**Hand-over note: outdoor substation robot**

The customer is a systems house that sells monitoring to grid operators. Today a technician walks each substation and photographs meters and joints. They want a wheeled inspection robot that drives stored rounds, finds its way by lidar, takes zoom and thermal pictures, and docks itself to charge. They add their own software and do repairs in their own workshop.

What they need:

- 150 robots a year.
- They hope for 570 × 490 × 770 mm (long, wide, high, cameras in any position) and 40 kg, so that two people can lift it into a van. If we need more, they want to know how much.
- 1 m/s on the level. It must climb 15° ramps and stand on them.
- It must stop within 0.5 m, also when its supply fails.
- If it touches something ahead or behind, it must stop before anything rigid hits.
- The two cameras, 0.5 kg together, must look all round, any number of turns the same way, and from 30° below level to 80° above.
- 8 hours on a charge at 90 W on average. Their chargers suit 25.6 V packs.
- Outdoors, IP54, −5 to 60 °C.
- Their dock has three sprung contacts on its centre line, 200, 216 and 232 mm above the floor, standing 60 mm out of its face.
- The battery must come out with hand tools and without disturbing the cameras, because calibrating them again costs half a day.

Cost to make: €6,500, without cameras and lidar.

On our side: we are a sheet-metal and machining shop with a small moulding press. The press takes parts up to about 400 mm long. Two fitters will build three robots a week.

**Design reasoning**

**What a 15° ramp asks**

1. *Loads.* I estimate 44 kg (432 N), with the mass centre 94 mm behind the drive axle and 270 mm high. Standing on 15° takes 432 × sin 15° × 0.142 m = 15.9 N·m at the wheels. The robot tips forward at atan(94/270) = 19°.

2. *Three wheels, the front two driven.* Four driven wheels would climb better, but two more motors and reducers add 4.8 kg, and the tyres scrub in every turn. Two drives and a bought caster steer by speed difference, and three wheels stand firm without springs. The 6.2 kg battery lies over the caster to hold the tail down. The price is grip: on a 15° climb the drive wheels carry about half the weight, so they need a friction coefficient of 0.52.

**Stopping without standing on its nose**

3. *Brakes to hold, runners to catch.* Braking lifts the tail at 432 × 94/270 × 0.142 = 21.4 N·m, and holding needs 15.9. Each motor has a 0.28 N·m brake: 2 × 0.28 × 40 = 22.4 N·m, plus gear drag. With scatter I expect 19.9 to 28.9; brakes of 0.24 could fall to 17.4, only a tenth above the need. Normal stops are therefore made by the servo drivers, held to 19 N·m, and the brakes close afterwards. If the supply fails, even average brakes, at 24.4 N·m, can dip the nose. Two nylon runners then catch it, on toes of the side plates 126 mm ahead of the axle. They clear the foot of a 15° ramp by 142 − 126 × sin 15° − 89 × cos 15° − 20 = 3 mm, and touch at a dip of 17°. Tyre wear uses these 3 mm up and lowers the nose as well: 2 mm of wear takes about 2.6 mm, so the tyres must be changed by then, with 1.5 mm of their tread left. Speed is limited to 1.1 m/s up to 5°, 0.5 up to 10° and 0.2 up to 15°.

4. *Touch.* Hollow rubber safety edges give 13 mm in front and 9 mm behind. Near obstacles and in reverse the robot creeps at 0.1 m/s, and should stand about 7 mm after contact.

**Two drives on one axle**

5. *Drive.* A 0.48 N·m, 3000 rpm servo with a 40:1 planetary reducer gives about 17 N·m per wheel after losses, against 8 needed, and 75 rpm, which is 1.1 m/s. The 35 N·m peak stays under the reducer's 40.

6. *Bearings.* Two 6005 bearings sit in a turned housing that reaches into the wheel. The outer one's middle is 218 mm from the robot's centre and the tyre's is 218.5, so the weight falls on that bearing almost without a lever. The two motors end 8 mm apart, so this chain sets the width. Belts or right-angle gears would narrow it, but add parts and cost.

**A dry tub inside a light skin**

7. *Tub.* A 3 mm tray, 4 mm side plates and a rim of aluminium 5052 are welded together under a gasketed lid. A casting would need a pattern and much machining for 150 a year. Each drive screws in from outside.

8. *Skin.* The upper shell is about 560 mm long, too long for our press, and a mould that size would break the cost aim. It is formed from ABS sheet and routed. Nose, tail, skirts and hood fit the press and carry bosses, so they are moulded.

**Seeing past its own neck**

9. *Lidar under the cameras.* On top of the head it would turn with the head and raise the mass. It stands in a milled neck with two side legs, bolted to a bridge that a second sheet closes to a box, because a long zoom shows every nod. Each leg hides 2 × atan(17/54) = 35° to the side.

10. *Pan and tilt.* A geared motor with a brake would also hold the head. A stepper, 2:1 belt and 50:1 worm do it with no brake, and both axes share most pieces. Reaching 60°/s of pan in 0.2 s needs about 0.05 kg·m² × 5.2 rad/s² = 0.26 N·m plus seal drag. Tilting 2.9 kg of pods, even 20 mm off balance, needs 0.57. Each drive is rated at 3 N·m.

11. *Leads.* A slip ring lets pan turn endlessly. A brass tube inside the fixed spindle turns its rotor, so the leads don't carry torque. Tilt has a slack loop, and pins stop it at ±94°.

12. *Pods.* Extruded tubes with milled ends hold the cameras on both sides of the head, with the tilt shaft between them.

**Eight hours, and 60 °C outside**

13. *Supply.* A 25.6 V, 30 Ah lithium iron phosphate pack holds 768 Wh. Listed electronics take about 46 W, which leaves 44 W for drives and losses.

14. *Heat.* Two filter fans move 30 m³/h. At 60 °C that carries 8.9 W/K, so 50 W warms the tub by about 6 K. The pack may discharge up to 70 °C. That leaves 4 K for the sun, whose heat isn't in this sum and has to be worked out.

15. *Wiring.* The tail's switch, charging socket and strips open straight into the tub; every other lead leaves it through an M12 socket. The stop button brakes through the drivers first, and then two relays cut all four drives.

**Making**

- Tub, bridge, lid, brackets, plates: aluminium 5052, laser cut, bent where needed. No tools to buy.
- Housings, hub drums, seal caps: turned 6061. Wheel shafts, spindle, tilt shaft: turned stainless 303.
- Rims: A356, sand cast and turned. Tyres: solid natural rubber, moulded and bonded on.
- Runners: turned PA6.
- Neck, pan base, worm carriers, pod ends: milled 6061. Head and pod bodies: extruded 6063.
- Five ABS mouldings: bosses taper by 0.6°, and edges where mould halves shut lean 4°.
- Deck pockets, console, cowl, badge: printed PA12.
- Gaskets: laser-cut foam and silicone.
- Bought: motors, reducers, worm wheels, caster, bearings, slip ring, battery, sensors, safety edges.

**Assembly**

1. Weld and coat the tub; fit sockets and filters.
2. Build each wheel drive on the bench and screw it in; add the caster and the runners.
3. Fit skirts, tail panel and rear bumper.
4. Lower in drivers, computer and electronics plate; fit the bridge, then neck and lidar.
5. Build the head on the bench, plug it in over the neck and bolt it down.
6. Strap in the battery; close the lid; hang on the finished nose; fit mats and hood.
7. Fit the shell and wheels; calibrate.

For a battery change, shell, hood, lid and strap come off: 8 + 2 + 14 + 4 = 28 screws. Neck and head stay in place.

**Check against the brief**

- *Length 570: missed*, 606. Bumpers and rails take 44 of it.
- *Width 490: missed*, 510, set by the drives.
- *Height 770: met*, 703 with the pods level and 750 with their corners highest.
- *Mass 40 kg: missed*, about 44 estimated; the longer edges, strips, scanner, larger pack, heater and handles named below come on top and have yet to be weighed up. The wheels, about 4 kg each, are the first place to save. The buyer has yet to accept size and mass, and handles for lifting must be added to the tub.
- *1 m/s: met*, 1.1.
- *15° ramp:* torque is enough, and standing has a quarter in hand with weak brakes, 19.9 N·m against 15.9. Grip in the wet is to be tested, and so is that the runners clear the ramp's foot on tyres worn by 2 mm. Backing down swings the caster forward and raises the friction needed from 0.52 to 0.68; tyre compound and mass centre must be worked out for that.
- *Stop in 0.5 m:* 0.20 m on the level and 0.28 m down 5°, plus reaction. With the supply lost, I estimate 0.36 m at most within the speed limits. To be tested. The brakes can then dip the nose onto its runners, so the speed limits matter. From there the robot drops back on its caster on slopes up to 5°, where its mass centre stands 27 mm behind where the tyres touch. On a 10° descent that is only 1 mm, so it may stay on its runners. On a 15° descent a dip of 17° is past its balance: the mass centre then stands 26 mm ahead of where the tyres touch and 69 mm short of where the runners do, so it may come to rest on them with its tail up. A lower speed limit there, which prevents this, has to be worked out. How hard the runners strike, and that it stands firm there, is to be tested.
- *Touch: partly met.* The front edge reaches 159 mm from the middle and the rear one 206, but the tyres span 182 to 255. A post in line with a wheel, or a bar above the edges, is left to the lidar and, in front, the ultrasonics. A kerb under 119 mm passes below the front edge and meets nose, runners or tyres, and one under 149 mm passes below the rear edge and meets tail or caster, so each stored round must keep clear of kerbs. The edges' give is also enough only at creep speed, so the sensors must see an obstacle first. Both edges must reach 255 mm, past the tyres, and further strips must guard the shell; their places have to be worked out. Above the shell, strips would block lidar and cameras, so each stored round must keep clear of bars at that height. Both limits on the rounds must be put to the buyer. Ahead, a safety-rated scanner must slow the robot to creep speed before contact, at extra cost; one that bears 60 °C and fits behind the front edge has yet to be found.
- *View: met for the middle of the picture.* Pan is endless and tilt reaches ±90°. Looking straight back, antennas 246 mm high would cross the picture below about 7° down. Standing 290 mm behind the pan axis, they must end 290 × (tan 30° − tan 7°) = 132 mm lower to free its middle at 30° down. They are stubs 60 mm high, which end 186 mm lower. The bottom half of a wide picture isn't free: the stubs stand in it from about 37° down, and the robot's own tail from about 42°. Radio range is to be tested.
- *8 hours at 90 W:* 768/90 = 8.5 h with a new pack, but 6.8 h at 80% of its capacity, the usual end of life: missed then. A pack of about 36 Ah must be found. The 90 W, cold and ageing are to be tested.
- *25.6 V: met.*
- *IP54, −5 to 60 °C:* to be tested, charging in heat included. The pack needs a heater, as such cells mustn't be charged below 0 °C, and its maker must name the limit in heat.
- *Dock: met.* The strips match the three heights to ±5.5 mm, less half a contact's width, and the bumper stays 32 mm off the dock's face, less the contacts' spring travel.
- *Battery change: met*, though 28 screws are slow.
- *Cost: not costed.* The formed shell, the laser-cut tub, the shared worm drives and the bought caster serve it. Quotes and assembly hours are due before release; three robots a week by two fitters isn't shown yet.
- *Worm:* it has no slip clutch, so a forced head loads its teeth. Holding under vibration is to be tested.

The model that follows doesn't have the longer edges, the strips, the scanner, the larger pack, its heater and the handles yet. They must be in it before release.

design.py (build123d, millimetres) builds the pieces and their assembly, and ends with product, the parts list, where each made piece names the folder of its shop programs. Its other words: bodies: what moves as one, the first standing still; joins: how the copies of a body hold; joints: a tree, each at 0 in the pose drawn; stops: copies that meet at the end of a range; couples: gears, screws, belts and cables; rolls: how it runs on the floor; cables: drawn only; order: each copy with the way it comes from, and how far; show: about six seconds of the product at work; along: threaded on before the wire is fixed; yearly: how many are made in a year; spec: the ratings, loads, sizes and flows of such a product; drives: what moves each axis; tools: tool points with their payload. Part 1 of 5:

FILE: design.py
"""Wheeled substation inspection robot: two driven front wheels, a tail caster, a lidar in the neck and a pan-tilt head with two camera pods.

The origin is on the floor in the robot's middle plane, just behind the drive axle. The nose points to -y, the robot's left is +x.
"""
import functools
import math

from build123d import *


# ---- Fasteners: pitch, clearance hole and cap head by thread
PITCH = {2.5: 0.45, 3: 0.5, 4: 0.7, 5: 0.8, 6: 1.0}
CLEAR = {2.5: 2.9, 3: 3.4, 4: 4.5, 5: 5.5, 6: 6.6}
CAP_HEAD = {2.5: 4.5, 3: 5.5, 4: 7.0, 5: 8.5, 6: 10.0, 6.35: 9.5}
SUNK_HEAD = 2.24  # ISO 10642 head, in diameters
CLINCH = {3: (4.2, 6.3, 1.5), 4: (5.4, 7.9, 2.0), 5: (6.4, 8.7, 2.0), 6: (8.7, 11.0, 4.0)}  # shank, body, height
STANDOFF_D = {3: 4.2, 4: 7.1}  # self-clinching standoffs
INSERT_D, INSERT_L = 5.0, 8.0  # M4 heat-set insert: the hole that its knurl melts into, length
DOWEL, DOWEL_HOLE = 4, 3.97  # m6 pin, and its reamed hole
LEAD_IN = 0.5

# ---- Axes
AXLE_Y, AXLE_Z = -14, 142
PAN_Y = 61
TILT_Z = 652
CASTER_Y, CASTER_TRAIL = 295, 35

# ---- Body skin
WALL = 3.0
LAP, LAP_GAP = 8, 1.0  # the lower panels reach up behind the upper shell
BOND = 0.15  # glue line
DRAFT, RECESS_DRAFT = 0.6, 2
TAPER = math.tan(math.radians(DRAFT))
SHUT_DRAFT = 4  # lean of the edges along which the halves of a mould shut on each other
SHUT_TAPER = math.tan(math.radians(SHUT_DRAFT))
CORNER_R, ROOT_R = WALL / 2, 0.8  # in the mouldings' inside corners: between walls, and at bosses, ribs and seats
SEAM = 0.4
PLAN = [(0, -174), (60, -173.5), (100, -172), (132, -168), (158, -159), (177, -143), (190, -114), (196, -75), (197, -30), (197, 60), (197, 150),
        (196, 230), (192, 295), (182, 337), (163, 362), (130, 375), (70, 382), (0, 384)]  # left half, at the belt line
LEAN = [(100, 200, -186, 390), (187, 200, -186, 390), (312, 197, -174, 384), (410, 182, -152, 374)]  # z, half width, nose y, tail y
CROWN_X = (0, 90, 140, 180, 225)
CROWN = [(-195, 328, 324, 316, 300, 274), (-160, 366, 363, 355, 339, 313), (-140, 381, 379, 371, 354, 328), (-110, 393, 391, 383, 366, 340),
         (-60, 399, 398, 390, 373, 347), (20, 401, 401, 394, 378, 353), (100, 401, 400, 394, 381, 359), (180, 396, 395, 390, 379, 359),
         (260, 387, 386, 381, 370, 352), (320, 378, 377, 372, 361, 344), (360, 370, 368, 363, 352, 335), (400, 357, 354, 348, 337, 320)]  # y, then z at CROWN_X
SHOULDER_R = 6
ARCH_R, ARCH_ANGLES, WELL_R = 148, (-38, 43), 151
FLARE_R, FLARE_LIP, FLARE_OUT, FLARE_HALF = 184, 150, 27, 150  # brow over the wheel
BELT_Z, TAIL_BELT_Z = 303, 322
BELT_KNEE, BELT_DIP, BELT_STEP, BELT_RISE = (-150, BELT_Z), (-129, 240), (102, 258), (352, TAIL_BELT_Z)  # corners of the shell's rim: y, z
RIM_R, DIP_R = 8, 19
SHELL_FOOT = 236
BULGE_Y, BULGE_Z, BULGE_SLOPE, BULGE_R, BULGE_OUT, BULGE_BLEND = 227, 227, 0.33, 22, 7, 26  # swelling round the tail
NOSE_BOTTOM, NOSE_CREASE, NOSE_END, SKIRT_BOTTOM, SKIRT_START = 107, 187, -117, 130, 87
NOSE_CHEEK, NOSE_CHEEK_R = -150, 10  # where the nose ends ahead of each wheel, and its lower corner
WELL_SETBACK = 16  # a skirt's wheel well starts this much further back at the tub
HOOD_HALF, HOOD_END, HOOD_LAP, HOOD_LAP_Y = 90, 22, 9, (-118, 12)
HOOD_SCREWS, HOOD_EAR = [(-99, 3), (99, 3)], (15.5, 10)  # ears under the shell: outside and well
HOOD_RIB_X, HOOD_RIB_Y, HOOD_REST = 40, -164, BELT_Z + LAP - 0.5
SCOOP_HALF, SCOOP_SLOPE, SCOOP_BLEND, SCOOP = 80, 0.58, 4, [(-140, 377.5), (24, 386)]  # floor of the hood's scoop: y, z
OPENING_R = 9
GRIP_X, GRIP_Y, GRIP_FLOOR, GRIP_RIM, GRIP_BLEND = (136, 179), (-26, 160), 378, 5, 4
GRIP_SLOT_X, GRIP_SLOT_Y, GRIP_DEPTH = (155, 168), (25, 117), 22
GRIP_SCREWS = [(x, y) for x in (156, 168) for y in (3, 141)]
SONARS = [(-134, -178, 278), (0, -183, 282), (134, -178, 278)]  # middles of their faces
SONAR_D, SONAR_L, SONAR_WELL, SONAR_TAIL = 32, 26, 36, 10
BADGE, BADGE_Y, BADGE_Z, BADGE_TILT, BADGE_T = [(15, -26), (27, 13), (23, 26)], -177, 227, 5.5, 4  # left half: x, height
LAMP, LAMP_Z, LAMP_Y, LENS_T = [(38, -9), (112, -9), (117, 9), (52, 9)], 173, -177, 3  # left lens: x, height
LED_X, LED_SIZE, LED_SEAT = 80, (44, 12, 4), -167
RAIL_T, EDGE_NECK, RECESS_R = 2, (4, 6, 12), 5  # neck between the edge's foot and its head: from, to, height
EDGE_SKIN = 1.5  # round the hollow of its head, which is its give
FRONT_RAIL = dict(y=-179, straight=95, radius=150, sweep=21, leg=2, z=134, high=30, deep=22, screws=(-85, 0, 85))
REAR_RAIL = dict(y=383, straight=118, radius=68, sweep=90, leg=9, z=159, high=20, deep=18, screws=(-48, 48))
FRONT_RECESS_HALF = 158
CHANNEL_HALF, CHANNEL_END = 19, 290  # recess of the rear bumper
BUMPER_LEAD_X, SMALL_PLUG, PLUG_HOLE, EDGE_OUTLET = -24, 10, 11, 8  # bumpers, lamps and sensors have leads with M8 plugs to IEC 61076-2-104, 10 across the coupling nut
JUNCTION, JUNCTION_PLUG = (56, 44, 14), 14  # box behind the badge
JUNCTION_PORTS = {"middle sensor": (1, 0, 14), "left sensor": (1, 0, 0), "right sensor": (-1, 0, 0), "left lamp": (1, 0, -14), "right lamp": (-1, 0, -14),
                  "bumper": (0, -1, -18), "tub": (0, -1, 2)}  # the way out in x and up, and the place along that side
STOP_Y, STOP_SEAT, STOP_TOP, STOP_D, STOP_COLLAR, STOP_CAP, STOP_STROKE = 279, 378, 414, 40, 33, 16, 3
STOP_SKIRT = (37, 8)  # under the knurled band: across, high
CONSOLE_Z, CONSOLE_T, CONSOLE_HALF, CONSOLE_Y = 360, 4, 121, (320, 368)
DOME_Y, DOME_D, DOME_TOP = 352, 48, 390
ANTENNA_X, ANTENNA_Y, ANTENNA_TOP, ANTENNA_D = 106, 351, 420, 23  # low enough for the cameras to look back over them
COWL_Y, COWL_HALF, COWL_TOP = (115, 160), 13, 416
TAIL_HALF, TAIL_FACE, TAIL_RECESS = 62, 373, (53, 189, 292)  # middle panel of the tail
STRIP_Z, STRIP_SIZE, STUD_X, STUD_L = (200, 216, 232), (90, 11, 2), 32, 15  # charging strips
SWITCH_AT, SOCKET_AT, VENT_AT = (-26, 266), (9, 266), (34, 266)  # x, z
FITTING_NUT, FITTING_TAIL, DOME_TAIL, ANTENNA_TAIL = 4, 32, 14, 18
BIG_THREAD, SMALL_THREAD, VENT_THREAD = 22, 16, 12  # panel fittings: M22 x 1.5 in the 22.3 hole of IEC 60947-5-1, N-type bulkhead, M12 x 1.5

# ---- Chassis: a welded tub under a gasketed lid, aired through three filters
INNER_X, SIDE_T = 146, 4
OUTER_X = INNER_X + SIDE_T
TRAY_T, TRAY_BEND = 3, 4
FRONT_WALL, RAMP_Z, RAMP_Y, BELLY_Z, RISER_Y, SHELF_Z, REAR_WALL, WALL_TOP = -128, 141, -60, 94, 203, 155, 352, 318  # outer faces
WELD_LAND, EDGE_BREAK = 5, 0.4  # what the side plates stand out round the tray, and the chamfer of their edges
FOAM_T, FOAM_FITTED, FOAM_WIDE = 3, 2, 14  # gaskets of closed-cell EPDM; standoffs stop the screws
RIM_TOP, RIM_REACH = WALL_TOP + TRAY_T, 2
MOUTH_HALF, MOUTH_Y = 126, (-107, 332)
LID_T, LID_LIP, LID_HALF, LID_Z = 1.5, 10, 141, RIM_TOP + FOAM_FITTED
LID_ROW, LID_ENDS = MOUTH_HALF + FOAM_WIDE / 2, (MOUTH_Y[0] - FOAM_WIDE / 2, MOUTH_Y[1] + FOAM_WIDE / 2)
LID_SCREWS = [(x, y) for x in (-LID_ROW, LID_ROW) for y in (LID_ENDS[0], -30, 170, 255, LID_ENDS[1])] + [(x, y) for x in (-45, 45) for y in LID_ENDS]
FRONT_PORTS = {"nose": (38, 270), "head supply": (30, 296), "head network": (56, 296), "lidar": (82, 296)}  # sockets in the front wall: x, z
SIDE_PORT, COAX_PORT = (172, 298), (146, 298)  # sockets in each side plate: y, z
PORT_THREAD, PORT_FLANGE, PORT_NOSE, PORT_TAIL, ELBOW = 12, 3, 8, 12, (15, 20, 24)  # M12 x 1 to IEC 61076-2; angled plug: across, out to its lead, along it
FAN_AT, FAN_CUT, FAN_DEEP = (271, 255), (62, 62), 25  # in each side plate, behind the skirt: y, z
OUTLET_AT, OUTLET_CUT = (-56, 256), (62, 82)  # in the front wall: x, z
FILTER_T, FILTER_RIM, FILTER_CORNER = 11, 11, 12
FLEECE_T, FLEECE_LAP, FLEECE_TAB = 6, 1, 8  # a filter's mat: beyond the opening, and out of the cover's top
BEAM_HALF, BEAM_LIP = 140, 20  # behind the front bumper
RUNNER_AT, RUNNER_D, RUNNER_WIDE, RUNNER_SEAT = (-140, 53), 40, 18, 10  # discs that catch a dip of the nose: y, z; the last is what their screws clamp
BRACKET_X, BRACKET_Y, BRACKET_WIDE, BRACKET_Z = 104, -153, 16, (198, 296)  # carry the nose: its bosses end at that y, at those heights
BRACKET_TONGUE, BRACKET_PLAY, BRACKET_SCREW_Y, RIM_EAR = (10, 7), 0.3, -137, (20, 15)  # tongue in the bumper beam, and ear of the tub's rim: wide, long
NOSE_SCREWS = [(side * BRACKET_X, z) for side in (-1, 1) for z in BRACKET_Z]
BRACKET_SCREWS = [(side * BRACKET_X, BRACKET_SCREW_Y) for side in (-1, 1)]
SEAL_WASHER = (4.1, 9, 1)  # under the heads of the skirt screws, which go through the tub's walls
SKIRT_SCREWS = [(220, 245), (322, 212), (322, 280)]
TAIL_SCREWS = [(x, z) for x in (-46, 46) for z in (197, 284)]
TAIL_WINDOW, TAIL_RIB, BOSS_TIP = 39, 2, 10
NOSE_FLOOR_END, TAIL_FLOOR_END = FRONT_WALL - WELD_LAND - 1, REAR_WALL + WELD_LAND + 1
GROMMET_HOLE, BOX_GROMMET_HOLE, GROMMET_WALL, LEAD_SLIT = 14, 18, 2.5, 6
BRIDGE_Z, BRIDGE_T, BRIDGE_BEND, BRIDGE_HALF = 371, 4, 5, 175
BRIDGE_Y, BRIDGE_FLANGE_Y, BRIDGE_FLANGE_Z = (-4, 156), (24, 118), 338
BRIDGE_FLANGE_X = INNER_X - 0.4  # the coated bridge drops in between the welded side plates
BRIDGE_SCREWS = [(36, 349), (106, 349)]
BOX_Y, BOX_Z, BOX_T = (14, 118), 342, 2  # closes the bridge to a box section
LIDAR_LEAD_Y = 138
LINER_T, LINER_WIDE, LINER_ANGLE = 2, (50, 66), 80  # wide at the ends and in the middle
DECK_Z, DECK_T, DECK_HALF, DECK_Y, DECK_LONG = 252, 2, 124, 37, 286  # electronics plate
DECK_SCREW_X, DECK_SCREW_Y, LEDGE_WIDE, DECK_NOTCH = 119, (-130, 130), 34, (42, 100, 159)  # notch for the leads: from x, to x, from y
DECK_SLOT = (-22, 20, 12)  # for the computer's leads: from x, to x, up to y
BATTERY_SIZE, BATTERY_Y, BATTERY_PLUG, PLUG_SIZE = (200, 140, 140), 259, (-80, -55), (28, 16, 10)  # over the caster, where it holds the tail down
CRADLE_T, CRADLE_LIP, CRADLE_HALF, CRADLE_NOTCH, MAT_T = 1.5, 25, 123, (50, 254), 5  # notch round the caster's nuts: half width, from y
STRAP_T, STRAP_WIDE, PAD_T, PAD_FITTED = 1.5, 70, 4, 3
STRAP_SCREWS = [(x, BATTERY_Y + y) for x in (-114, 114) for y in (-20, 20)]
FLOOR_Z, SHELF_TOP = BELLY_Z + TRAY_T, SHELF_Z + TRAY_T
CRADLE_TOP = SHELF_TOP + CRADLE_T
BATTERY_Z = CRADLE_TOP + MAT_T
CASTER_D, CASTER_WIDE, CASTER_PLATE, CASTER_HOLES = 125, 32, (102, 82, 3), (80, 60)

# ---- Bought electronics: middle x, y; size of the case; screws across and along
FOOT_T = 2
DRIVER = dict(x=105, y=130, size=(72, 92, 32), screws=(0, 106))
COMPUTER = dict(x=0, y=112, size=(100, 136, 52), screws=(70, 150))  # on the belly, between the drivers
INERTIAL = dict(x=78, y=26, size=(36, 40, 22), screws=(50, 0))
NET_SWITCH = dict(x=82, y=-56, size=(62, 64, 26), screws=(0, 78))
RADIO = dict(x=78, y=108, size=(72, 66, 28), screws=(0, 80))
RESISTOR_AT, RESISTOR_SIZE, RESISTOR_HOLES, RESISTOR_LUGS = (88, 45), (50, 15, 16), (39.7, 21.4), 70  # braking resistors on the belly, in the usual 50 W case
BOARD_T, BOARD_R = 1.6, 2
POWER_BOARD, POWER_BOARD_AT, POWER_BOARD_HOLES, STANDOFF_L = (150, 150), (-38, 103), (140, 140), 10
POWER_PLUGS = {"battery": (-44, 66), "key": (-5, 66), "strips": (-56, 50), "socket": (-56, 38), "left driver": (52, 68), "right driver": (52, 58), "rear bumper": (-68, 20),
               "right fan": (-68, 6), "drive bus": (68, 48), "left fan": (68, 29), "shell": (68, 13), "radio": (68, -3), "hub": (68, -14), "head": (68, -40),
               "inertial": (52, -68), "nose": (35, -68), "computer": (14, -68), "pack": (0, -68)}  # from the board's middle

# ---- Wheels: sizes along the axle are measured from the middle of the robot
TYRE_R, TYRE_X, TYRE_SHOULDER, TYRE_CROWN, TYRE_LIP, TYRE_LIP_R = AXLE_Z, (182, 255), 9, 1.5, 5, 110
TREAD_DEPTH, GROOVE, GROOVE_OFF, BLOCKS, BLOCK_SLANT = 3.5, 2.6, 18, 36, 18
NOTCHES, NOTCH_WIDE, NOTCH_START, NOTCH_STEP = 44, (5, 8), 22, 28  # a notch widens at its step; both from the tyre's middle
RIM_OUT, RIM_IN, RIM_X, WEB_X, WEB_FILLET = 116, 109, (183, 250), (207, 213), 4
RIM_STEP, DRUM_SEAM = (1, 6), 1.2  # inside the rim's mouth: high, deep; chamfer of the web round the drum
DRUM_D, DRUM_WALL, DRUM_FACE, DRUM_END, DRUM_FLANGE_D, DRUM_FLANGE_T = 105, 4, 252, 245, 132, 6
RIM_BORE = DRUM_D + 0.4  # passes over the coated drum
BOSS_D, BOSS_FACE = 57, 255
RIM_PCD, HUB_PCD = 119, 31

# ---- Wheel drive
MOTOR_SIDE, MOTOR_X, MOTOR_FLANGE, MOTOR_PILOT, MOTOR_PCD, MOTOR_SHAFT = 60, (4, 104), 8, 50, 70, 14  # size 60 servo face
MOTOR_PLUGS = (22, 70)  # encoder; power and brake
REDUCER_FACE, REDUCER_FLANGE_D, REDUCER_SHAFT_END, REDUCER_RATIO, REDUCER_KEY = 172, 80, 204, 40, 5
HOUSING_SPIGOT, HOUSING_FLANGE_D, HOUSING_FLANGE_T, HOUSING_PCD, HOUSING_D = 88, 118, 8, 104, 88
WHEEL_BEARING = (25, 47, 12, 32)  # 6005: bore, outside, width, inner ring
WHEEL_BEARING_X, WHEEL_SPACER = 184, 16
HOUSING_END = WHEEL_BEARING_X + 2 * WHEEL_BEARING[2] + WHEEL_SPACER + 2
COVER_T, WHEEL_SEAL = 8, (32, 42, 6)
SHAFT_START, SHAFT_FLANGE_D, SHAFT_FLANGE_X = 176, 44, (235, 247)

# ---- Neck and lidar: y from the pan axis
NECK_HALF, NECK_EDGE_R, FOOT_TOP, FOOT_Y, TONGUE_HALF, TONGUE_Y = 74.5, 4, 400, (-39, 53), 54, -53
FOOT_SHOULDER = FOOT_TOP + 1
LEG_HALF, LEG_IN, LEG_ROOT_R, LEG_TOP, LEG_TOP_R = 17, 54, 6, 474, 24
BAND_HALF, BAND_Z, WINDOW_TOP, WINDOW_R = 51, (490, 522), 482, 10
LIP_HALF, LIP_DEEP, LIP_Z = 64, 63, (518, 525, 534.5)
NECK_TOP = LIP_Z[2]
NECK_POCKET, NECK_FLOOR, FOOT_SKIN = (112, 88, 8), 492, 6
NECK_SCREWS, NECK_SCREW_SUNK, DRIVER_WAY = [(x, y) for x in (-47, 47) for y in (-36, 36)], 8.5, 12
NECK_DOWELS, NECK_DOWEL_DEEP = [(-64, 38), (64, 38)], 8
NECK_LEAD_X, NECK_LEAD_D, NECK_LEAD_TOP, NECK_LOBE = 62, 12, 512, 61
HEAD_SOCKET, HEAD_SOCKET_AT = (14, 13, 8), [(10, -12), (10, 12)]  # in the neck's pocket
LIDAR_D, LIDAR_WINDOW, LIDAR_TOP, LIDAR_DOWELS, LIDAR_THREAD = 103, (418, 458), 474, 88.9, 6.35  # central 1/4-20 thread
LIDAR_GLAND, LIDAR_LEAD_Z = (10, 7), FOOT_TOP + 8

# ---- Pan base and spindle
BASE_FLANGE, BASE_FLANGE_TOP, BASE_BOX, BASE_TOP, BASE_CEILING = 124, 541, 96, 557, 547
GUSSET_AT, GUSSET_T, GUSSET_TOP, TOP_CHAMFER = 25, 3, 553, 0.8
BASE_SCREWS = [(x, y) for x in (-55, 55) for y in (-53, 53)]
COLLAR_D, COLLAR_TOP = 40, 567
SPINDLE_FOOT, SPINDLE_PCD, COLLAR_PILOT, BASE_SEAT, SPINDLE_DOWEL = 560, 18.5, 2, 550.5, 3
SLIP_RING_D, SLIP_RING_L, SLIP_RING_PCD, SLIP_RING_FLANGE = 22, 28, 44, 2.5
STUB_D, STUB_L, LUG_FOOT, LUG_SIZE = 7.8, 10, 1, (10, 2, 4)  # stub of the slip ring's rotor, and its two lugs: across both, wide, high
RING_TUBE_D, RING_TUBE_WALL, RING_TUBE_Z = 9.5, 0.7, (BASE_CEILING + LUG_FOOT, 629)  # turns that rotor from the head, through the spindle
TANG_WIDE, TANG_L, DOG_PLAY = 6, 3.5, 0.4  # two flats on the tube's top, and the play in the fork and at the lugs
FORK_TIP, FORK_ROOT = -7, 5  # from the pan axis: the fork's tips, and the centre of its slot's round end
PILLAR_AF, PILLAR_L, PILLAR_STUD, PILLAR_THREAD = 5, 6, 6, 4.5  # M2.5 standoffs that hold the pan encoder down and carry the fork
HEAD_LEAD_X, HEAD_LEAD_Z = 1.8, 636.5  # the rotor's two leads: side by side in the tube, and under the tilt shaft

# ---- Head: y from the pan axis
HEAD_HALF, HEAD_Z, HEAD_R, HEAD_WALL, HEAD_FLOOR, HEAD_BODY, HEAD_DEEP = 61, (568, 696), 7, 6, 577, 38, 59
HEAD_EDGE_R, COVER_SKIN, NOTCH_SEAT, NOTCH_W = 5, 3, 44, 6.6
GASKET_T, GASKET_FITTED = 0.5, 0.4
HEAD_SCREWS = [(s * (HEAD_HALF - 3), z) for s in (-1, 1) for z in (586, 667)] + [(s * 26, z) for s in (-1, 1) for z in (HEAD_Z[0] + 3, HEAD_Z[1] - 3)]
HEAD_BOARD, HEAD_BOARD_Z, HEAD_BOARD_HOLES, FIN_T, FIN_PORT = (96, 42), 600.5, (81, 32), 3, 6.5  # on two fins of the head's section
HEAD_PLUGS = {"pan motor": (30.5, 16), "supply": (19.5, 16), "network": (8.5, 16), "tilt motor": (-3.5, 16), "thermal": (-15.5, 16), "zoom": (-28, 16),
              "tilt encoder": (-43.5, 5.5), "pan encoder": (-43.5, -5.5)}  # the board's x is the head's -x
LEAD_LANE, LEAD_CLIP = (47, 51.5), (27, 606, 8)  # the pods' leads between fin and wall: x of each; their clip: y, z, size
TILT_STOP_R, TILT_LIMIT = 36, 94

# ---- Worm drive of pan and tilt: z along the wheel's axis from the housing's wall, x along the worm
MODULE, TEETH, WORM_PITCH_D, BACKLASH, PRESSURE = 1, 50, 12, 0.05, 20
LEAD_ANGLE = math.degrees(math.asin(MODULE / WORM_PITCH_D))
WORM_LEAD = round(math.pi * MODULE / math.cos(math.radians(LEAD_ANGLE)), 3)
WHEEL_PITCH_R = TEETH * MODULE / math.cos(math.radians(LEAD_ANGLE)) / 2
WORM_Y, WORM_Z, WORM_HALF, WORM_NECK = -31.1, 35, 10, 8.5
WHEEL_FACE, WHEEL_HUB_D, WHEEL_HUB_Z, WHEEL_OUTER_R = 8, 32, (26, 41), WHEEL_PITCH_R + 1.5 * MODULE
SHAFT_D, SHAFT_BORE, LEAD_HOLE = 20, 10, 12
WHEEL_KEY, WHEEL_KEY_SEAT, WHEEL_KEYWAY_R, WHEEL_KEY_L = 6, 3.5, 12.8, 14  # DIN 6885 for a shaft of 20
KEY, KEY_SEAT = 4, 2.2  # clocks each pod's arm, which its pinch screw holds
KEYWAY_R = SHAFT_D / 2 - KEY_SEAT + KEY + 0.1
HEAD_BEARING = (20, 37, 9, 25)  # 6904
WORM_BEARING = (6, 15, 5, 8.9)  # 696
BEARING_Z, PAN_SPACER, SHIM_T = 2.5, 4.5, 0.5  # each shim is picked from 0.1 to 1 for 0.03 of end play
BEARING_TOP = BEARING_Z + 2 * HEAD_BEARING[2] + PAN_SPACER  # a shim ring above it keeps the wheel's hub off the outer ring
CARRIER_D, CARRIER_TOP, CARRIER_REACH, CARRIER_STEP = 54, 27, 46, (37, 4)
GUIDE_PLAY, SPACER_LAND, BOSS_SPIGOT = 0.4, 3.5, (39, 5)  # what holds wheel, spacer and boss on the axis until the shaft is in
CHEEK_X, CHEEK_Y, CHEEK_TOP = (16, 21), -22, 45
PLATE_T, PLATE_SCREWS = 2.5, [(-27, 15), (-40, 15)]
STEPPER_SIDE, STEPPER_L, STEPPER_HOLES, STEPPER_PILOT, STEPPER_SHAFT = 42, 34, 31, 22, 5  # NEMA 17 face
STEPPER_Y, STEPPER_Z, BELT_ADJUST = -34, 71.5, 0.8
PULLEY_X, PULLEY_L, PULLEY_TEETH, BELT_PITCH, BELT_WIDE, SET_SCREW_AT = 24, 12, (16, 32), 2, 6, 9.8
POST_X, POST_HALF, POST_TOP, POST_SCREWS = (28, 36), 9, 41.5, [(32, -5), (32, 5)]
CAP_D, CAP_SEAT, CAP_T, CAP_PCD, HEAD_SEAL_D, HEAD_SEAL_T = 59, 59.6, 3, 46, 32, 4
SPOT_FACE = 0.4 - HEAD_WALL  # each cap is screwed down on it, metal to metal
CAP_RING, CAP_GROOVE = (53, 1.5), (52.6, 56.8, 1.15)  # O-ring round the cap's screws, and its groove in the spot face: inside, outside, deep
CAP_PIN, CAP_PIN_L = 3, 16  # pressed into the cap; it clocks the carrier in the wall
NUT_T = 6
RING_D, RING_T, READER_X, READER_T = 49, 2, 18, 1.6  # magnetic encoder on the wheel
READER_FACE = POST_TOP + READER_T
TILT_COLLAR, TILT_WINDOW, WINDOW_FLAT = 24, 34, (16, 9.5)  # way in for the leads, beside both motors: its x; width and radius of its flat
END_SEAL, END_SEAT = (13, 1.5), 1.15  # O-ring between shaft and pod, and the depth of its seat

# ---- Pods: y from the pan axis, z from the tilt axis
POD_X, POD_WIDE, POD_HIGH, POD_R, POD_HALF, POD_PLATE = 113, 74, 102, 7, 84, 7
POD_WALL, POD_INNER_WALL, POD_SCREWS = 3, 6, (64.4, 92)
POD_SINK_D, POD_SINK = 5.3, 3
POD_TUBE = POD_HALF - POD_PLATE - GASKET_FITTED
POD_SIDE = POD_X - POD_WIDE / 2
WINDOW_Z, WINDOW_D, PANE_D, PANE_T, PANE_LAND, TAPE_T = -9, 52, 60, 3, 1.2, 0.5
POD_LAMPS, POD_LAMP_D = [(-18, 32), (18, 32)], 15
ARM_HUB_D, ARM_HUB_T, ARM_T, ARM_Z, ARM_END, PINCH_Z, SLIT = 48, 11, 6, (1, 24), -76, 13, 1.5
GROOVE_D, GROOVE_END = 8, -30
PINCH_SEAT, ARM_PIN_Z = 7, 5
PINCH_FLAT_Y, PINCH_FLAT_Z = 16, 8  # flat behind the hub on which the pinch screw's hole starts, and its lower edge
ARM_PIN_Y = -math.sqrt(TILT_STOP_R ** 2 - ARM_PIN_Z ** 2)
ARM_SCREWS = [(-16, -7), (16, -7), (0, -17.5)]
CAMERA_HALF, CAMERA_Y, CAMERA_LENS, ZOOM_TOP, THERMAL_TOP = 24, (-48, 22), 46, 20, 15
SLED_Z, SLED_T, CAMERA_SCREWS = -40, 2, [(x, y) for x in (-14, 14) for y in (-32, -4)]
SLED_PAD, SLED_PAD_Y = (12, 30), 55


# ================================================================ Features that many pieces share

CUT = Mode.SUBTRACT
UP, DOWN, LEFT, RIGHT, AHEAD, BACK = (0, 0, 1), (0, 0, -1), (1, 0, 0), (-1, 0, 0), (0, -1, 0), (0, 1, 0)
SIDES = (1, -1)


def facing(way, points):
    """Places whose z axis points that way: out of a hole, or from a screw's tip to its head."""
    return [Plane(origin=p, z_dir=way).location for p in points]


def circle_of(diameter, count, z, first=0):
    return [(diameter / 2 * math.cos(a := math.radians(first + 360 * k / count)), diameter / 2 * math.sin(a), z) for k in range(count)]


def corners(across, along):
    return sorted({(x * across / 2, y * along / 2) for x in SIDES for y in SIDES})


def box(x0, x1, y0, y1, z0, z1):
    return Solid.make_box(abs(x1 - x0), abs(y1 - y0), abs(z1 - z0), Plane((min(x0, x1), min(y0, y1), min(z0, z1))))


def rod(diameter, start, way, length):
    return Solid.make_cylinder(diameter / 2, length, Plane(origin=start, z_dir=way))


def outline(points, plane=Plane.XY):
    """A sketch through (x, y) points. A third number rounds that corner; a negative one chamfers it."""
    area = sum(a[0] * b[1] - a[1] * b[0] for a, b in zip(points, [*points[1:], points[0]]))
    with BuildSketch(plane) as drawn:
        Polygon(*[p[:2] for p in (points if area > 0 else points[::-1])], align=None)
        for x, y, size in (p for p in points if len(p) > 2 and p[2]):
            corner = drawn.vertices().sort_by_distance((x, y, 0))[0]
            fillet(corner, size) if size > 0 else chamfer(corner, -size)
    return drawn.sketch


def oblong(x0, x1, y0, y1, radius=0, plane=Plane.XY):
    return outline([(x0, y0, radius), (x1, y0, radius), (x1, y1, radius), (x0, y1, radius)], plane)


def both_sides(half):
    """An outline that is symmetric about x = 0, from its half."""
    return [*half, *[(-p[0], *p[1:]) for p in half[::-1]]]


def prism(sketch, first, last, way):
    """A sketch on a plane through the origin, drawn out from first to last along that way."""
    return Solid.extrude(Pos(Vector(way) * first) * sketch.face(), Vector(way) * (last - first))


def drafted(sketch, first, last, way, angle=DRAFT):
    """A prism that has the sketch's size at first and widens toward last; a negative angle narrows it."""
    near = sketch.face().outer_wire()
    far = near.offset_2d(abs(last - first) * math.tan(math.radians(angle)), kind=Kind.INTERSECTION)
    return Solid.make_loft([Pos(Vector(way) * first) * near, Pos(Vector(way) * last) * far], ruled=True)


def cone(diameter, start, way, length, angle=DRAFT):
    return Solid.make_cone(diameter / 2, diameter / 2 + length * math.tan(math.radians(angle)), length, Plane(origin=start, z_dir=way))


def turned(profile):
    """An (r, z) outline revolved about z."""
    return Solid.revolve(outline(profile, Plane.XZ).face(), 360, Axis.Z)


def sleeve(bore, outside, z0, z1, edge=0):
    return turned([(bore / 2, z0, -edge), (outside / 2, z0, -edge), (outside / 2, z1, -edge), (bore / 2, z1, -edge)])


@functools.cache
def plain_hole(diameter, depth):
    return rod(diameter, (0, 0, 0), DOWN, depth)


@functools.cache
def tapped_hole(thread, depth):
    """A blind thread: the tap drill goes two pitches further and ends in its point."""
    core, end = (thread - PITCH[thread]) / 2, depth + 2 * PITCH[thread]
    return turned([(0, 0), (thread / 2, 0), (thread / 2, -depth), (core, -depth), (core, -end), (0, -end - core * math.tan(math.radians(20)))])


@functools.cache
def counterbore(thread, sunk, depth, wide=None):
    head = (wide or CAP_HEAD[thread] + 0.5) / 2
    return turned([(0, 0), (head, 0), (head, -sunk), (CLEAR[thread] / 2, -sunk), (CLEAR[thread] / 2, -depth), (0, -depth)])


@functools.cache
def countersink(thread, depth):
    head, shank = SUNK_HEAD * thread / 2, CLEAR[thread] / 2
    return turned([(0, 0), (head, 0), (shank, shank - head), (shank, -depth), (0, -depth)])


def holes(tool, way, points):
    """Cuts the tool at each point of the part that is being built."""
    add([place * tool for place in facing(way, points)], mode=CUT)


def inside_corners(shape, longer=20):
    """The edges, of that length or more, at which two faces meet in a sharp inside corner."""
    sides = {}
    for face in shape.faces():
        for edge in face.edges():
            sides.setdefault(edge, []).append(face.normal_at(edge @ 0.5))
    return [edge for edge, normals in sides.items() if edge.length > longer and normals[0].cross(normals[-1]).dot(edge % 0.5) < -0.6]


def bent(line, thickness, radius, plane):
    """The section of a strip that is bent along its middle line, with that radius inside each bend."""
    points = [Vector(*p) for p in line]
    ways = [(b - a).normalized() for a, b in zip(points, points[1:])]
    normals = [Vector(-w.Y, w.X) for w in ways]
    sides = []
    for side in SIDES:
        edge = [tuple(points[0] + normals[0] * side * thickness / 2)[:2]]
        for point, a, b in zip(points[1:], normals, normals[1:]):
            corner = point + (a + b) * side * thickness / 2 / (1 + a.dot(b))
            edge.append((corner.X, corner.Y, radius + thickness * (a.cross(b).Z * side < 0)))
        sides.append([*edge, tuple(points[-1] + normals[-1] * side * thickness / 2)[:2]])
    return outline(sides[0] + sides[1][::-1], plane)


# ================================================================ Body skin

def between(rows, z):
    """The row at z, on straight lines between the given ones."""
    low, high = next(((a, b) for a, b in zip(rows, rows[1:]) if z <= b[0]), rows[-2:])
    return [u + (v - u) * (z - low[0]) / (high[0] - low[0]) for u, v in zip(low[1:], high[1:])]


def ease(t):
    t = min(max(t, 0), 1)
    return t * t * (3 - 2 * t)


@functools.cache
def plan_point(t):
    """The plan outline from the nose (0) round the left side to the tail (1)."""
    if not 0 <= t <= 1:
        x, y = plan_point(abs(t) if t < 0 else 2 - t)
        return -x, y
    return tuple(plan_curve().position_at(t))[:2]


@functools.cache
def plan_curve():
    return Edge.make_spline([Vector(*p) for p in PLAN], [Vector(1, 0), Vector(-1, 0)])


def flare(point, normal):
    """The brow over each wheel."""
    reach = math.hypot(point.Y - AXLE_Y, point.Z - AXLE_Z)
    out = FLARE_OUT * max(1 - ((point.Y - AXLE_Y) / FLARE_HALF) ** 2, 0) * ease((FLARE_R - reach) / (FLARE_R - FLARE_LIP))
    return Vector(math.copysign(out, point.X), 0, 0)


def bulge(point, normal):
    """The swelling round the tail's lower corners."""
    ahead = BULGE_Y + BULGE_R - point.Y
    above = point.Z - BULGE_Z - BULGE_SLOPE * (point.Y - BULGE_Y) + BULGE_R
    away = math.hypot(max(ahead, 0), max(above, 0)) - BULGE_R
    return normal * BULGE_OUT * ease(1.15 - away / BULGE_BLEND) ** 1.5


def wall_point(t, z, inset=0.0, relief=None):
    """A point of the upright skin, moved in by inset square to it."""
    def plain(t, z):
        (x, y), (half, nose, tail) = plan_point(t), between(LEAN, z)
        return Vector(x * half / LEAN[2][1], y * (nose / LEAN[2][2] if y < 0 else tail / LEAN[2][3]), z)

    def shaped(t, z):
        point = plain(t, z)
        return point + relief(point, (plain(t + 0.001, z) - plain(t - 0.001, z)).cross(Vector(0, 0, 1)).normalized()) if relief else point

    normal = (shaped(t + 0.002, z) - shaped(t - 0.002, z)).cross(shaped(t, z + 2) - shaped(t, z - 2)).normalized()
    return shaped(t, z) - normal * inset


def wall_body(stations, levels, inset, relief=None, ruled=False, tuck=()):
    """A loft through the skin's outlines: all round if the stations are, else closed by a straight back. The lowest levels are tucked in."""
    rings, whole = [], stations[-1] - stations[0] > 1.9
    for z, more in zip(levels, [*tuck, *[0] * len(levels)]):
        points = [wall_point(t, z, inset + more, relief) for t in stations]
        if ruled or z in (levels[0], levels[-1]):
            points = [Vector(p.X, p.Y, z) for p in points]
        steps = [k / (len(points) - 1) for k in range(len(points))]
        if whole:
            rings.append(Wire([Edge.make_spline(points[:-1], periodic=True, parameters=steps)]))
        else:
            rings.append(Wire([Edge.make_spline(points, parameters=steps), Edge.make_line(points[-1], points[0])]))
    return Solid.make_loft(rings, ruled)


def spread(first, last, count):
    return [first + (last - first) * k / count for k in range(count + 1)]


@functools.cache
def crown_body(inset):
    """All that lies under the crowned deck, lofted from nose to tail."""
    grid = [[Vector(s * x, row[0], z) for s, x, z in [(-1, *p) for p in zip(CROWN_X[:0:-1], row[:1:-1])] + [(1, *p) for p in zip(CROWN_X, row[1:])]] for row in CROWN]
    across = [Edge.make_spline(row, parameters=[p.X for p in row]) for row in grid]
    lines = [Edge.make_spline([Vector(e.geom_adaptor().Value(x)) for e in across], parameters=[row[0] for row in CROWN]) for x in spread(-CROWN_X[-1], CROWN_X[-1], 14)]
    grid = [[Vector(e.geom_adaptor().Value(y)) for e in lines] for y in spread(CROWN[0][0], CROWN[-1][0], 26)]
    sections = []
    for j, row in enumerate(grid):
        near = lambda seq, k: (seq[max(k - 1, 0)], seq[min(k + 1, len(seq) - 1)])
        top = []
        for i, p in enumerate(row):
            (a, b), (c, d) = near(row, i), near([r[i] for r in grid], j)
            top.append(p - Vector(0, 0, inset / (b - a).cross(d - c).normalized().Z))
        feet = [Vector(p.X, p.Y, SHELL_FOOT - 20) for p in (top[-1], top[0])]
        sections.append(Wire([Edge.make_spline(top, parameters=list(range(len(top)))), *Wire.make_polygon([top[-1], *feet, top[0]], close=False).edges()]))
    return Solid.make_loft(sections)


@functools.cache
def upper_body(inset):
    """The upper skin as one solid: leaning walls with their brows under the crown, the shoulder rounded."""
    walls = wall_body(spread(-1, 1, 110), [*range(SHELL_FOOT, 329, 7), 340, 356, 374, 392, 410], inset, flare)
    body = (walls & crown_body(inset)).solids()[0]
    shoulder = [e for e in body.edges() if e.bounding_box().min.Z > TAIL_BELT_Z]
    return body.fillet(SHOULDER_R - inset, shoulder)


@functools.cache
def upper_wall():
    """What lies between the upper skin and its inside, closed along the foot."""
    outer, inner = (upper_body(inset).faces().sort_by(Axis.Z) for inset in (0, WALL))
    return Solid(Shell([Face(outer[0].outer_wire(), [inner[0].outer_wire()]), *outer[1:], *inner[1:]])).fix()


def below_rim():
    """All that lies under the upper shell's rim, seen from the side."""
    arch = lambda angle: (AXLE_Y + ARCH_R * math.sin(math.radians(angle)), AXLE_Z + ARCH_R * math.cos(math.radians(angle)))
    front, rear = arch(ARCH_ANGLES[0]), arch(ARCH_ANGLES[1])
    with BuildSketch(Plane.YZ) as below:
        with BuildLine():
            Polyline(front, BELT_DIP, BELT_KNEE, (-220, BELT_Z), (-220, 0), (420, 0), (420, TAIL_BELT_Z), BELT_RISE, BELT_STEP, rear)
            ThreePointArc(rear, arch(0), front)
        make_face()
        for corner, radius in ((BELT_DIP, DIP_R), (BELT_KNEE, RIM_R), (BELT_RISE, 10 * RIM_R), (BELT_STEP, RIM_R), (rear, RIM_R / 2)):
            fillet(below.vertices().sort_by_distance((*corner, 0))[0], radius)
    return below.sketch


def deck_opening():
    """The way through the deck for hood, neck and the lidar's lead."""
    hood, neck, rear, lead = HOOD_HALF + SEAM, NECK_HALF + SEAM, PAN_Y + FOOT_Y[1] + SEAM, COWL_HALF - 3
    return outline(both_sides([(hood, -200), (hood, HOOD_END + SEAM, OPENING_R), (neck, HOOD_END + SEAM, 2), (neck, rear, OPENING_R), (lead, rear, 2), (lead, COWL_Y[1] - 8, OPENING_R)]))


def grip_opening(side, gap=0):
    return oblong(side * (GRIP_X[0] + gap), side * (GRIP_X[1] - gap), GRIP_Y[0] + gap, GRIP_Y[1] - gap, OPENING_R - gap)


DECK_FITTINGS = [(0, STOP_Y, STOP_COLLAR + 1), (0, DOME_Y, DOME_D + 1), *[(s * ANTENNA_X, ANTENNA_Y, ANTENNA_D + 1) for s in SIDES]]  # x, y, hole


def make_upper_shell():
    with BuildPart() as shell:
        add(upper_wall())
        add(prism(below_rim(), -250, 250, LEFT), mode=CUT)
        add(prism(deck_opening(), BELT_Z - 5, 420, UP), mode=CUT)
        add([prism(grip_opening(side), 360, 420, UP) for side in SIDES], mode=CUT)
        add([rod(d, (x, y, CONSOLE_Z), UP, 50) for x, y, d in DECK_FITTINGS], mode=CUT)
    return shell.part


def scoop(grow=0, end=HOOD_END + 5):
    """The hollow in the hood, which lets the lidar look down."""
    sections = []
    for y in (-165, end):
        floor, half = between(SCOOP, y)[0] - grow, SCOOP_HALF + grow * SCOOP_SLOPE
        sections.append(outline(both_sides([(half, floor, 6 + grow), (half + 40 * SCOOP_SLOPE, floor + 40)]), Plane.XZ.offset(-y)).face().outer_wire())
    return Solid.make_loft(sections, ruled=True)


def lap_room(side, x0, x1):
    """The stretch that the hood's lap takes, from x0 to x1; its ends lean outward for the mould."""
    (front, rear), lean = HOOD_LAP_Y, 40 * SHUT_TAPER
    ends = outline([(front + lean, BRIDGE_Z - 20), (rear - lean, BRIDGE_Z - 20), (rear + lean, BRIDGE_Z + 60), (front - lean, BRIDGE_Z + 60)], Plane.YZ)
    return prism(ends, side * x0, side * x1, LEFT)


def hood_lap():
    """The left one of the laps that the shell lies on."""
    with BuildPart() as under:
        add(lap_room(1, HOOD_HALF - 2 * HOOD_LAP, HOOD_HALF + 2 * HOOD_LAP).cut(scoop(WALL)) & crown_body(2 * WALL))
        fillet(min((e for e in under.edges() if e.length > 100 and e.center().Z > SCOOP[1][1]), key=lambda e: e.center().X), CORNER_R)
    with BuildPart() as lap:
        for end, inset in ((HOOD_HALF, WALL / 2), (HOOD_HALF + HOOD_LAP, WALL + BOND)):
            add(lap_room(1, HOOD_HALF - 6, end) & crown_body(inset))
        fillet(inside_corners(lap.part), ROOT_R)
        add(scoop(WALL / 2), mode=CUT)
        add(under.part, mode=CUT)
    return lap.part


def make_hood():
    """Goes on after the tub's lid, and stays when the upper shell is drawn back off the neck."""
    room = upper_body(WALL) & box(-110, 110, -200, 40, BELT_Z - 5, 420)
    ribs = [drafted(oblong(x - 0.7, x + 0.7, -180, HOOD_RIB_Y), HOOD_REST, 360, UP) for x in (-HOOD_RIB_X, HOOD_RIB_X)]  # they stand on the nose panel's rim
    lap = hood_lap()
    with BuildPart() as hood:
        add(upper_body(0))
        add(scoop(), mode=CUT)
        fillet([e for e in hood.edges(Select.NEW) if e.center().Y < HOOD_END], SCOOP_BLEND)
        add(prism(outline(both_sides([(HOOD_HALF, -200), (HOOD_HALF, HOOD_END, OPENING_R)])), BELT_Z, 420, UP), mode=Mode.INTERSECT)
        add(room.cut(scoop(WALL), *ribs), mode=CUT)
        add([lap, lap.mirror(Plane.YZ)])
        for x, y in HOOD_SCREWS:  # ears, screwed to the bridge from above
            add(cone(HOOD_EAR[0], (x, y, BRIDGE_Z), UP, 40) & crown_body(WALL + BOND))
            add([cone(HOOD_EAR[1], (x, y, BRIDGE_Z + WALL), UP, 40), rod(CLEAR[4] + 1, (x, y, BRIDGE_Z), UP, WALL)], mode=CUT)
        fillet([e for e in inside_corners(hood.part, 15) if e.center().Z < SCOOP[1][1]], ROOT_R)
        add(Pos(0, PAN_Y) * prism(foot_plan(SEAM), BRIDGE_Z, 420, UP), mode=CUT)
    return hood.part


@functools.cache
def make_grip_left():
    """The pocket in the deck; its screws hold the upper shell down on the bridge."""
    (x0, x1), (y0, y1) = GRIP_SLOT_X, GRIP_SLOT_Y
    with BuildPart() as hollow:
        add(prism(oblong(GRIP_X[0] + WALL, 220, GRIP_Y[0] + WALL, GRIP_Y[1] - WALL, OPENING_R - WALL), GRIP_FLOOR, 420, UP))
        fillet(hollow.faces().sort_by(Axis.Z)[0].edges(), GRIP_BLEND)
    with BuildPart() as grip:
        add(prism(grip_opening(1, BOND), BRIDGE_Z, 420, UP) & crown_body(0))
        add(prism(oblong(GRIP_X[0] - GRIP_RIM, GRIP_X[1] - 8, GRIP_Y[0] - GRIP_RIM, GRIP_Y[1] + GRIP_RIM, 12), BRIDGE_Z, 420, UP) & crown_body(WALL + BOND))
        add(prism(oblong(x0 - 2, x1 + 2, y0 - 2, y1 + 2, 5), GRIP_FLOOR - GRIP_DEPTH - 2, BRIDGE_Z, UP))
        add(hollow.part, mode=CUT)
        add(prism(oblong(x0, x1, y0, y1, 3), GRIP_FLOOR - GRIP_DEPTH, GRIP_FLOOR, UP), mode=CUT)
        holes(plain_hole(4, 2), UP, [((x0 + x1) / 2, y, GRIP_FLOOR - GRIP_DEPTH) for y in (y0 + 6, y1 - 6)])  # drains
        holes(counterbore(4, 4, 10, 8), UP, [(x, y, GRIP_FLOOR) for x, y in GRIP_SCREWS])
    return grip.part


def make_grip_right():
    return mirror(make_grip_left(), Plane.YZ)

def make_console():
    """Level seats for stop button, lamp and antennas under the sloping deck."""
    floor = CONSOLE_Z - CONSOLE_T
    plan = outline(both_sides([(24, STOP_Y - 24, 16), (24, CONSOLE_Y[0], 6), (CONSOLE_HALF, CONSOLE_Y[0] + 14, 12), (CONSOLE_HALF, CONSOLE_Y[1], 8)]))
    with BuildPart() as console:
        add([prism(plan, floor, CONSOLE_Z, UP), *[rod(d + 12, (x, y, floor), UP, 40) for x, y, d in DECK_FITTINGS]])
        add(crown_body(WALL + BOND), mode=Mode.INTERSECT)
        add(box(-150, 150, 200, CONSOLE_Y[1], floor, 420), mode=Mode.INTERSECT)
        add([box(s * 50, s * 58, REAR_WALL - 5, REAR_WALL + RIM_REACH, RIM_TOP, floor) for s in SIDES])  # feet on the tub's rim
        for (x, y, d), seat, thread in zip(DECK_FITTINGS, (STOP_SEAT, *[CONSOLE_Z] * 3), (BIG_THREAD, BIG_THREAD, SMALL_THREAD, SMALL_THREAD)):
            add(rod(d, (x, y, seat), UP, 40), mode=CUT)
            holes(plain_hole(thread + 0.3, CONSOLE_T), UP, [(x, y, seat)])
        add(rod(STOP_COLLAR + 5, (0, STOP_Y, floor), UP, STOP_SEAT - CONSOLE_Z), mode=CUT)
    return console.part


def make_cowl():
    """Covers the lidar's lead behind the neck."""
    side = lambda inset: outline([(COWL_Y[0] - inset, 385), (COWL_Y[1] + 2 - inset, 385), (COWL_Y[1] - 5 - inset, COWL_TOP - inset, 16 - inset), (COWL_Y[0] - inset, COWL_TOP - inset)], Plane.YZ)
    with BuildPart() as cowl:
        extrude(side(0), COWL_HALF, both=True)
        fillet([e for e in cowl.edges() if abs(e.center().X) > 1 and e.center().Y > COWL_Y[0] + 1 and e.center().Z > 386], 3)
        extrude(side(2), COWL_HALF - 2, both=True, mode=CUT)
        add(crown_body(-BOND), mode=CUT)
    return cowl.part


# ---- Bumpers

def rail_line(rail, out=0, leg=0):
    """Corners of a bumper's line in plan, that far out from the back of its rail, with longer legs if asked."""
    way, sweep, radius = math.copysign(1, rail["y"]), math.radians(rail["sweep"]), rail["radius"] + out
    run = radius * math.tan(sweep / 2)
    x, y, length = rail["straight"] + run, rail["y"] + way * out, run + rail["leg"] + leg
    end = (x + length * math.cos(sweep), y - way * length * math.sin(sweep))
    return [(-end[0], end[1]), (-x, y), (x, y), end]


def rail_band(rail, first, last, high, leg=0):
    """A band along a bumper, from first to last out from the back of its rail."""
    return prism(bent(rail_line(rail, (first + last) / 2, leg), last - first, rail["radius"] + first, Plane.XY), rail["z"] - high / 2, rail["z"] + high / 2, UP)


def rail_points(rail, out, across=None):
    return [(x, rail["y"] + math.copysign(1, rail["y"]) * out, rail["z"]) for x in across or rail["screws"]]


def rail_way(rail):
    return AHEAD if rail["y"] < 0 else BACK


def bumper_rail(rail):
    with BuildPart() as strip:
        add(rail_band(rail, 0, RAIL_T, rail["high"] - 2))
        holes(plain_hole(CLEAR[4], RAIL_T), rail_way(rail), rail_points(rail, RAIL_T))
        holes(plain_hole(PLUG_HOLE, RAIL_T), rail_way(rail), rail_points(rail, RAIL_T, [BUMPER_LEAD_X]))
    return strip.part


def make_front_rail():
    return bumper_rail(FRONT_RAIL)


def make_rear_rail():
    return bumper_rail(REAR_RAIL)


def safety_edge(rail):
    """Hollow rubber switch strip with closed ends; a channel in its back clears the rail's screws, and its lead leaves through the rail."""
    (first, last, neck), deep, high = EDGE_NECK, rail["deep"], rail["high"]
    with BuildPart() as edge:
        add(rail_band(rail, RAIL_T, RAIL_T + deep, high))
        face = rail_points(rail, RAIL_T + deep, [0])[0]
        nose = [f for f in edge.faces() if abs(f.normal_at().Z) < 0.1 and f.normal_at().dot(f.center() - Vector(0, face[1] / 4, face[2])) > 0 and abs(f.normal_at().dot(Vector(rail_way(rail))) + 1) > 0.3]
        fillet([e for f in nose for e in f.edges() if e.bounding_box().size.Z < 0.1 and abs(e.length - deep) > 0.01], 4)
        add(rail_band(rail, RAIL_T - 1, RAIL_T + 3, 9, 1), mode=CUT)
        add([Pos(0, 0, side * high / 2) * rail_band(rail, RAIL_T + first, RAIL_T + last, high - neck, 1) for side in SIDES], mode=CUT)
        add(rail_band(rail, RAIL_T + last + EDGE_SKIN, RAIL_T + deep - EDGE_SKIN, high - 4 * EDGE_SKIN, -EDGE_SKIN), mode=CUT)
        add(rod(SMALL_PLUG, rail_points(rail, -EDGE_OUTLET, [BUMPER_LEAD_X])[0], rail_way(rail), EDGE_OUTLET + RAIL_T + first))
    return edge.part


def front_edge():
    return safety_edge(FRONT_RAIL)


def rear_edge():
    return safety_edge(REAR_RAIL)


# ---- Lower panels

PANEL_INSET = WALL + LAP_GAP
BADGE_PLANE = Plane(origin=(0, BADGE_Y, BADGE_Z), x_dir=LEFT, z_dir=Vector(AHEAD).rotate(Axis.X, -BADGE_TILT))


def wheel_well(side, grow=0):
    return cone(2 * (WELL_R + grow), (side * (OUTER_X - 10), AXLE_Y, AXLE_Z), (side, 0, 0), 110)


def insert_bosses(way, points, length=62):
    """Cored bosses for heat-set inserts, from their tips to the wall."""
    boss = cone(BOSS_TIP, (0, 0, 0), UP, length).cut(cone(INSERT_D, (0, 0, 0), UP, length, -DRAFT))
    return [place * boss for place in facing(way, points)]


def insert_hole():
    return cone(INSERT_D, (0, 0, 0), DOWN, INSERT_L + 3, -DRAFT)


def rail_bosses(rail):
    """Behind a bumper's recess, for the inserts that hold its rail."""
    return [cone(BOSS_TIP, p, rail_way(rail), INSERT_L + 4) for p in rail_points(rail, -INSERT_L - 5)]


def badge_outline(grow=0):
    with BuildSketch() as shield:
        add(outline(both_sides([(*p, 5) for p in BADGE])))
        offset(amount=grow) if grow else None
    return shield.sketch


def lamp_outline(side, grow=0):
    with BuildSketch(Plane.XZ.shift_origin((0, 0, LAMP_Z))) as lens:
        add(outline([(side * x, z, r) for (x, z), r in zip(LAMP, (2.5, 5, 3, 16))]))
        offset(amount=grow) if grow else None
    return lens.sketch


def nose_body(inset):
    """The nose as one solid, that far under its skin; floor and top edge slope for the mould."""
    bottom, top, rise = NOSE_BOTTOM + inset, BELT_Z + LAP + 30 * inset, 100 * TAPER
    walls = wall_body(spread(-0.29, 0.29, 28), [bottom - 0.2, bottom + 2, bottom + 6, NOSE_CREASE, *sorted({BELT_Z + LAP + 1, top + 1})], PANEL_INSET + inset, ruled=True, tuck=(4.5, 1.5))
    side = [(NOSE_FLOOR_END + 100, bottom - rise), (NOSE_FLOOR_END - 100, bottom + rise), (NOSE_END - 100, top - rise), (NOSE_END + 100, top + rise)]
    return walls & prism(outline(side, Plane.YZ), -220, 220, LEFT)


def lens_pockets(grow):
    return [drafted(lamp_outline(side, 0.3 + grow), LAMP_Y + LENS_T + grow, -190, BACK, RECESS_DRAFT) for side in SIDES]


def nose_recesses(grow):
    """What else the nose's face is sunk by: for the bumper, the sensors, the lamps with their scallops, and the badge with its notch."""
    rail, half = FRONT_RAIL, FRONT_RAIL["high"] / 2 + 3 + grow
    mouth = oblong(-FRONT_RECESS_HALF - grow, FRONT_RECESS_HALF + grow, rail["z"] - half, rail["z"] + half, RECESS_R + grow, Plane.XZ)
    sunk = [rail_band(rail, -grow, 30, 60, 20) & drafted(mouth, -145, -215, BACK, RECESS_DRAFT)]
    sunk += [cone(SONAR_WELL + 2 * grow, (x, y + SONAR_L + grow, z), AHEAD, 45, 1) for x, y, z in SONARS]
    scallop = outline([(-179 + grow, LAMP_Z - 12 - grow), (-179.5 + grow, LAMP_Z - 8), (-185 + grow, LAMP_Z + 12), (-185, LAMP_Z - 15.5 - grow)], Plane.YZ)
    for side in SIDES:
        sunk += [drafted(lamp_outline(side, grow - 2), LED_SEAT + grow, LAMP_Y, BACK, 1), prism(scallop, side * (32 - grow), side * 132, LEFT)]
    notch = oblong(-13 - grow, 13 + grow, BADGE[0][1] - 7 - grow, 0, 4 + grow)
    return sunk + [BADGE_PLANE * drafted(shape, -grow, 8, UP, 8) for shape in (badge_outline(0.6 + grow), notch)]


def nose_room(inset):
    with BuildPart() as room:
        add(nose_body(inset))
        add(lens_pockets(inset), mode=CUT)
        fillet(room.edges(Select.NEW), ROOT_R)
        for recess in nose_recesses(inset):
            add(recess, mode=CUT)
    return room.part


def behind_nose():
    """All that lies behind the nose panel's rim."""
    edge = [(OUTER_X - 1 - SHUT_TAPER * (y - NOSE_CHEEK), y) for y in (0, -200)]
    beside = lambda side: prism(outline([(side * x, y) for x, y in (*edge, (260, -200), (260, 0))]), -20, 400, UP)
    cheek = prism(outline([(-220, NOSE_BOTTOM - 2), (NOSE_CHEEK, NOSE_BOTTOM - 2, NOSE_CHEEK_R), (NOSE_CHEEK, BELT_Z), (-220, BELT_Z)], Plane.YZ), -270, 270, LEFT)
    return [box(-260, 260, NOSE_END, 0, -20, 400), box(-260, 260, NOSE_FLOOR_END, 0, -20, RAMP_Z - 2), *[wheel_well(side).cut(cheek) & beside(side) for side in SIDES]]


def make_nose_panel():
    rail = FRONT_RAIL
    room = nose_room(WALL).cut(*insert_bosses(AHEAD, [(x, BRACKET_Y, z) for x, z in NOSE_SCREWS]), *rail_bosses(rail))
    with BuildPart() as nose:
        add(nose_body(0))
        for tool in (room, *lens_pockets(0), *nose_recesses(0), *behind_nose()):
            add(tool, mode=CUT)
        fillet([e for e in inside_corners(nose.part, 100) if e.is_closed], CORNER_R)  # the sensors' wells
        steps = (LED_SEAT, LAMP_Y + LENS_T + WALL)
        fillet([e for e in inside_corners(nose.part) if e.is_closed or any(abs(e.center().Y - y) < 0.01 for y in steps)], ROOT_R)  # bosses and lamp pockets
        holes(plain_hole(BIG_THREAD + 0.3, WALL), AHEAD, [(x, y + SONAR_L, z) for x, y, z in SONARS])
        holes(plain_hole(PLUG_HOLE, WALL), AHEAD, [(side * LED_X, LED_SEAT, LAMP_Z) for side in SIDES])
        holes(insert_hole(), AHEAD, rail_points(rail, 0))
        holes(plain_hole(PLUG_HOLE, WALL), AHEAD, rail_points(rail, 0, [BUMPER_LEAD_X]))
    return nose.part


def make_badge():
    with BuildPart() as badge:
        extrude(badge_outline(), BADGE_T)
        chamfer(badge.faces().sort_by(Axis.Z)[-1].edges(), 1.2)
    return badge.part


def make_lens():
    with BuildPart() as lens:
        extrude(Plane.XZ.shift_origin((0, 0, LAMP_Z)).to_local_coords(lamp_outline(1)), LENS_T / 2, both=True)
    return lens.part


@functools.cache
def tail_body(inset):
    """The tail's left half and middle as one solid, that far under its skin."""
    return wall_body(spread(0.45, 1.15, 63), spread(SKIRT_BOTTOM - 6 + inset / 3, TAIL_BELT_Z + 4 * LAP + inset / 3, 28), PANEL_INSET + inset, bulge)


def skirt_recess(grow):
    """For the rear bumper; turned and tapered so that it draws to the side."""
    rail, half = REAR_RAIL, CHANNEL_HALF + grow
    band = rail_band(rail, -grow, 30, 60, 30).rotate(Axis((TAIL_HALF, rail["y"], 0), UP), -DRAFT)
    return band & drafted(oblong(CHANNEL_END - grow, 420, rail["z"] - half, rail["z"] + half, RECESS_R + grow, Plane.YZ), TAIL_HALF - 2, 220, LEFT)


def skirt_room(inset):
    with BuildPart() as room:
        add(tail_body(inset))
        add(drafted(oblong(0, 420, SKIRT_BOTTOM + inset, 400, plane=Plane.YZ), 210, 40, LEFT), mode=Mode.INTERSECT)
        add([wheel_well(1, inset), skirt_recess(inset)], mode=CUT)
    return room.part


def behind_skirt():
    """All that lies inward of the left skirt's rim."""
    wall, seam = LEAN[2][1] - PANEL_INSET, TAIL_HALF + SEAM
    plan = [(0, 0), (wall, 0), (wall, SKIRT_START - 1), (OUTER_X, SKIRT_START + WELL_SETBACK), (OUTER_X, TAIL_FLOOR_END), (seam, TAIL_FLOOR_END + SHUT_TAPER * (OUTER_X - seam)), (seam, 460), (0, 460)]
    return prism(outline(plan), 60, 420, UP)
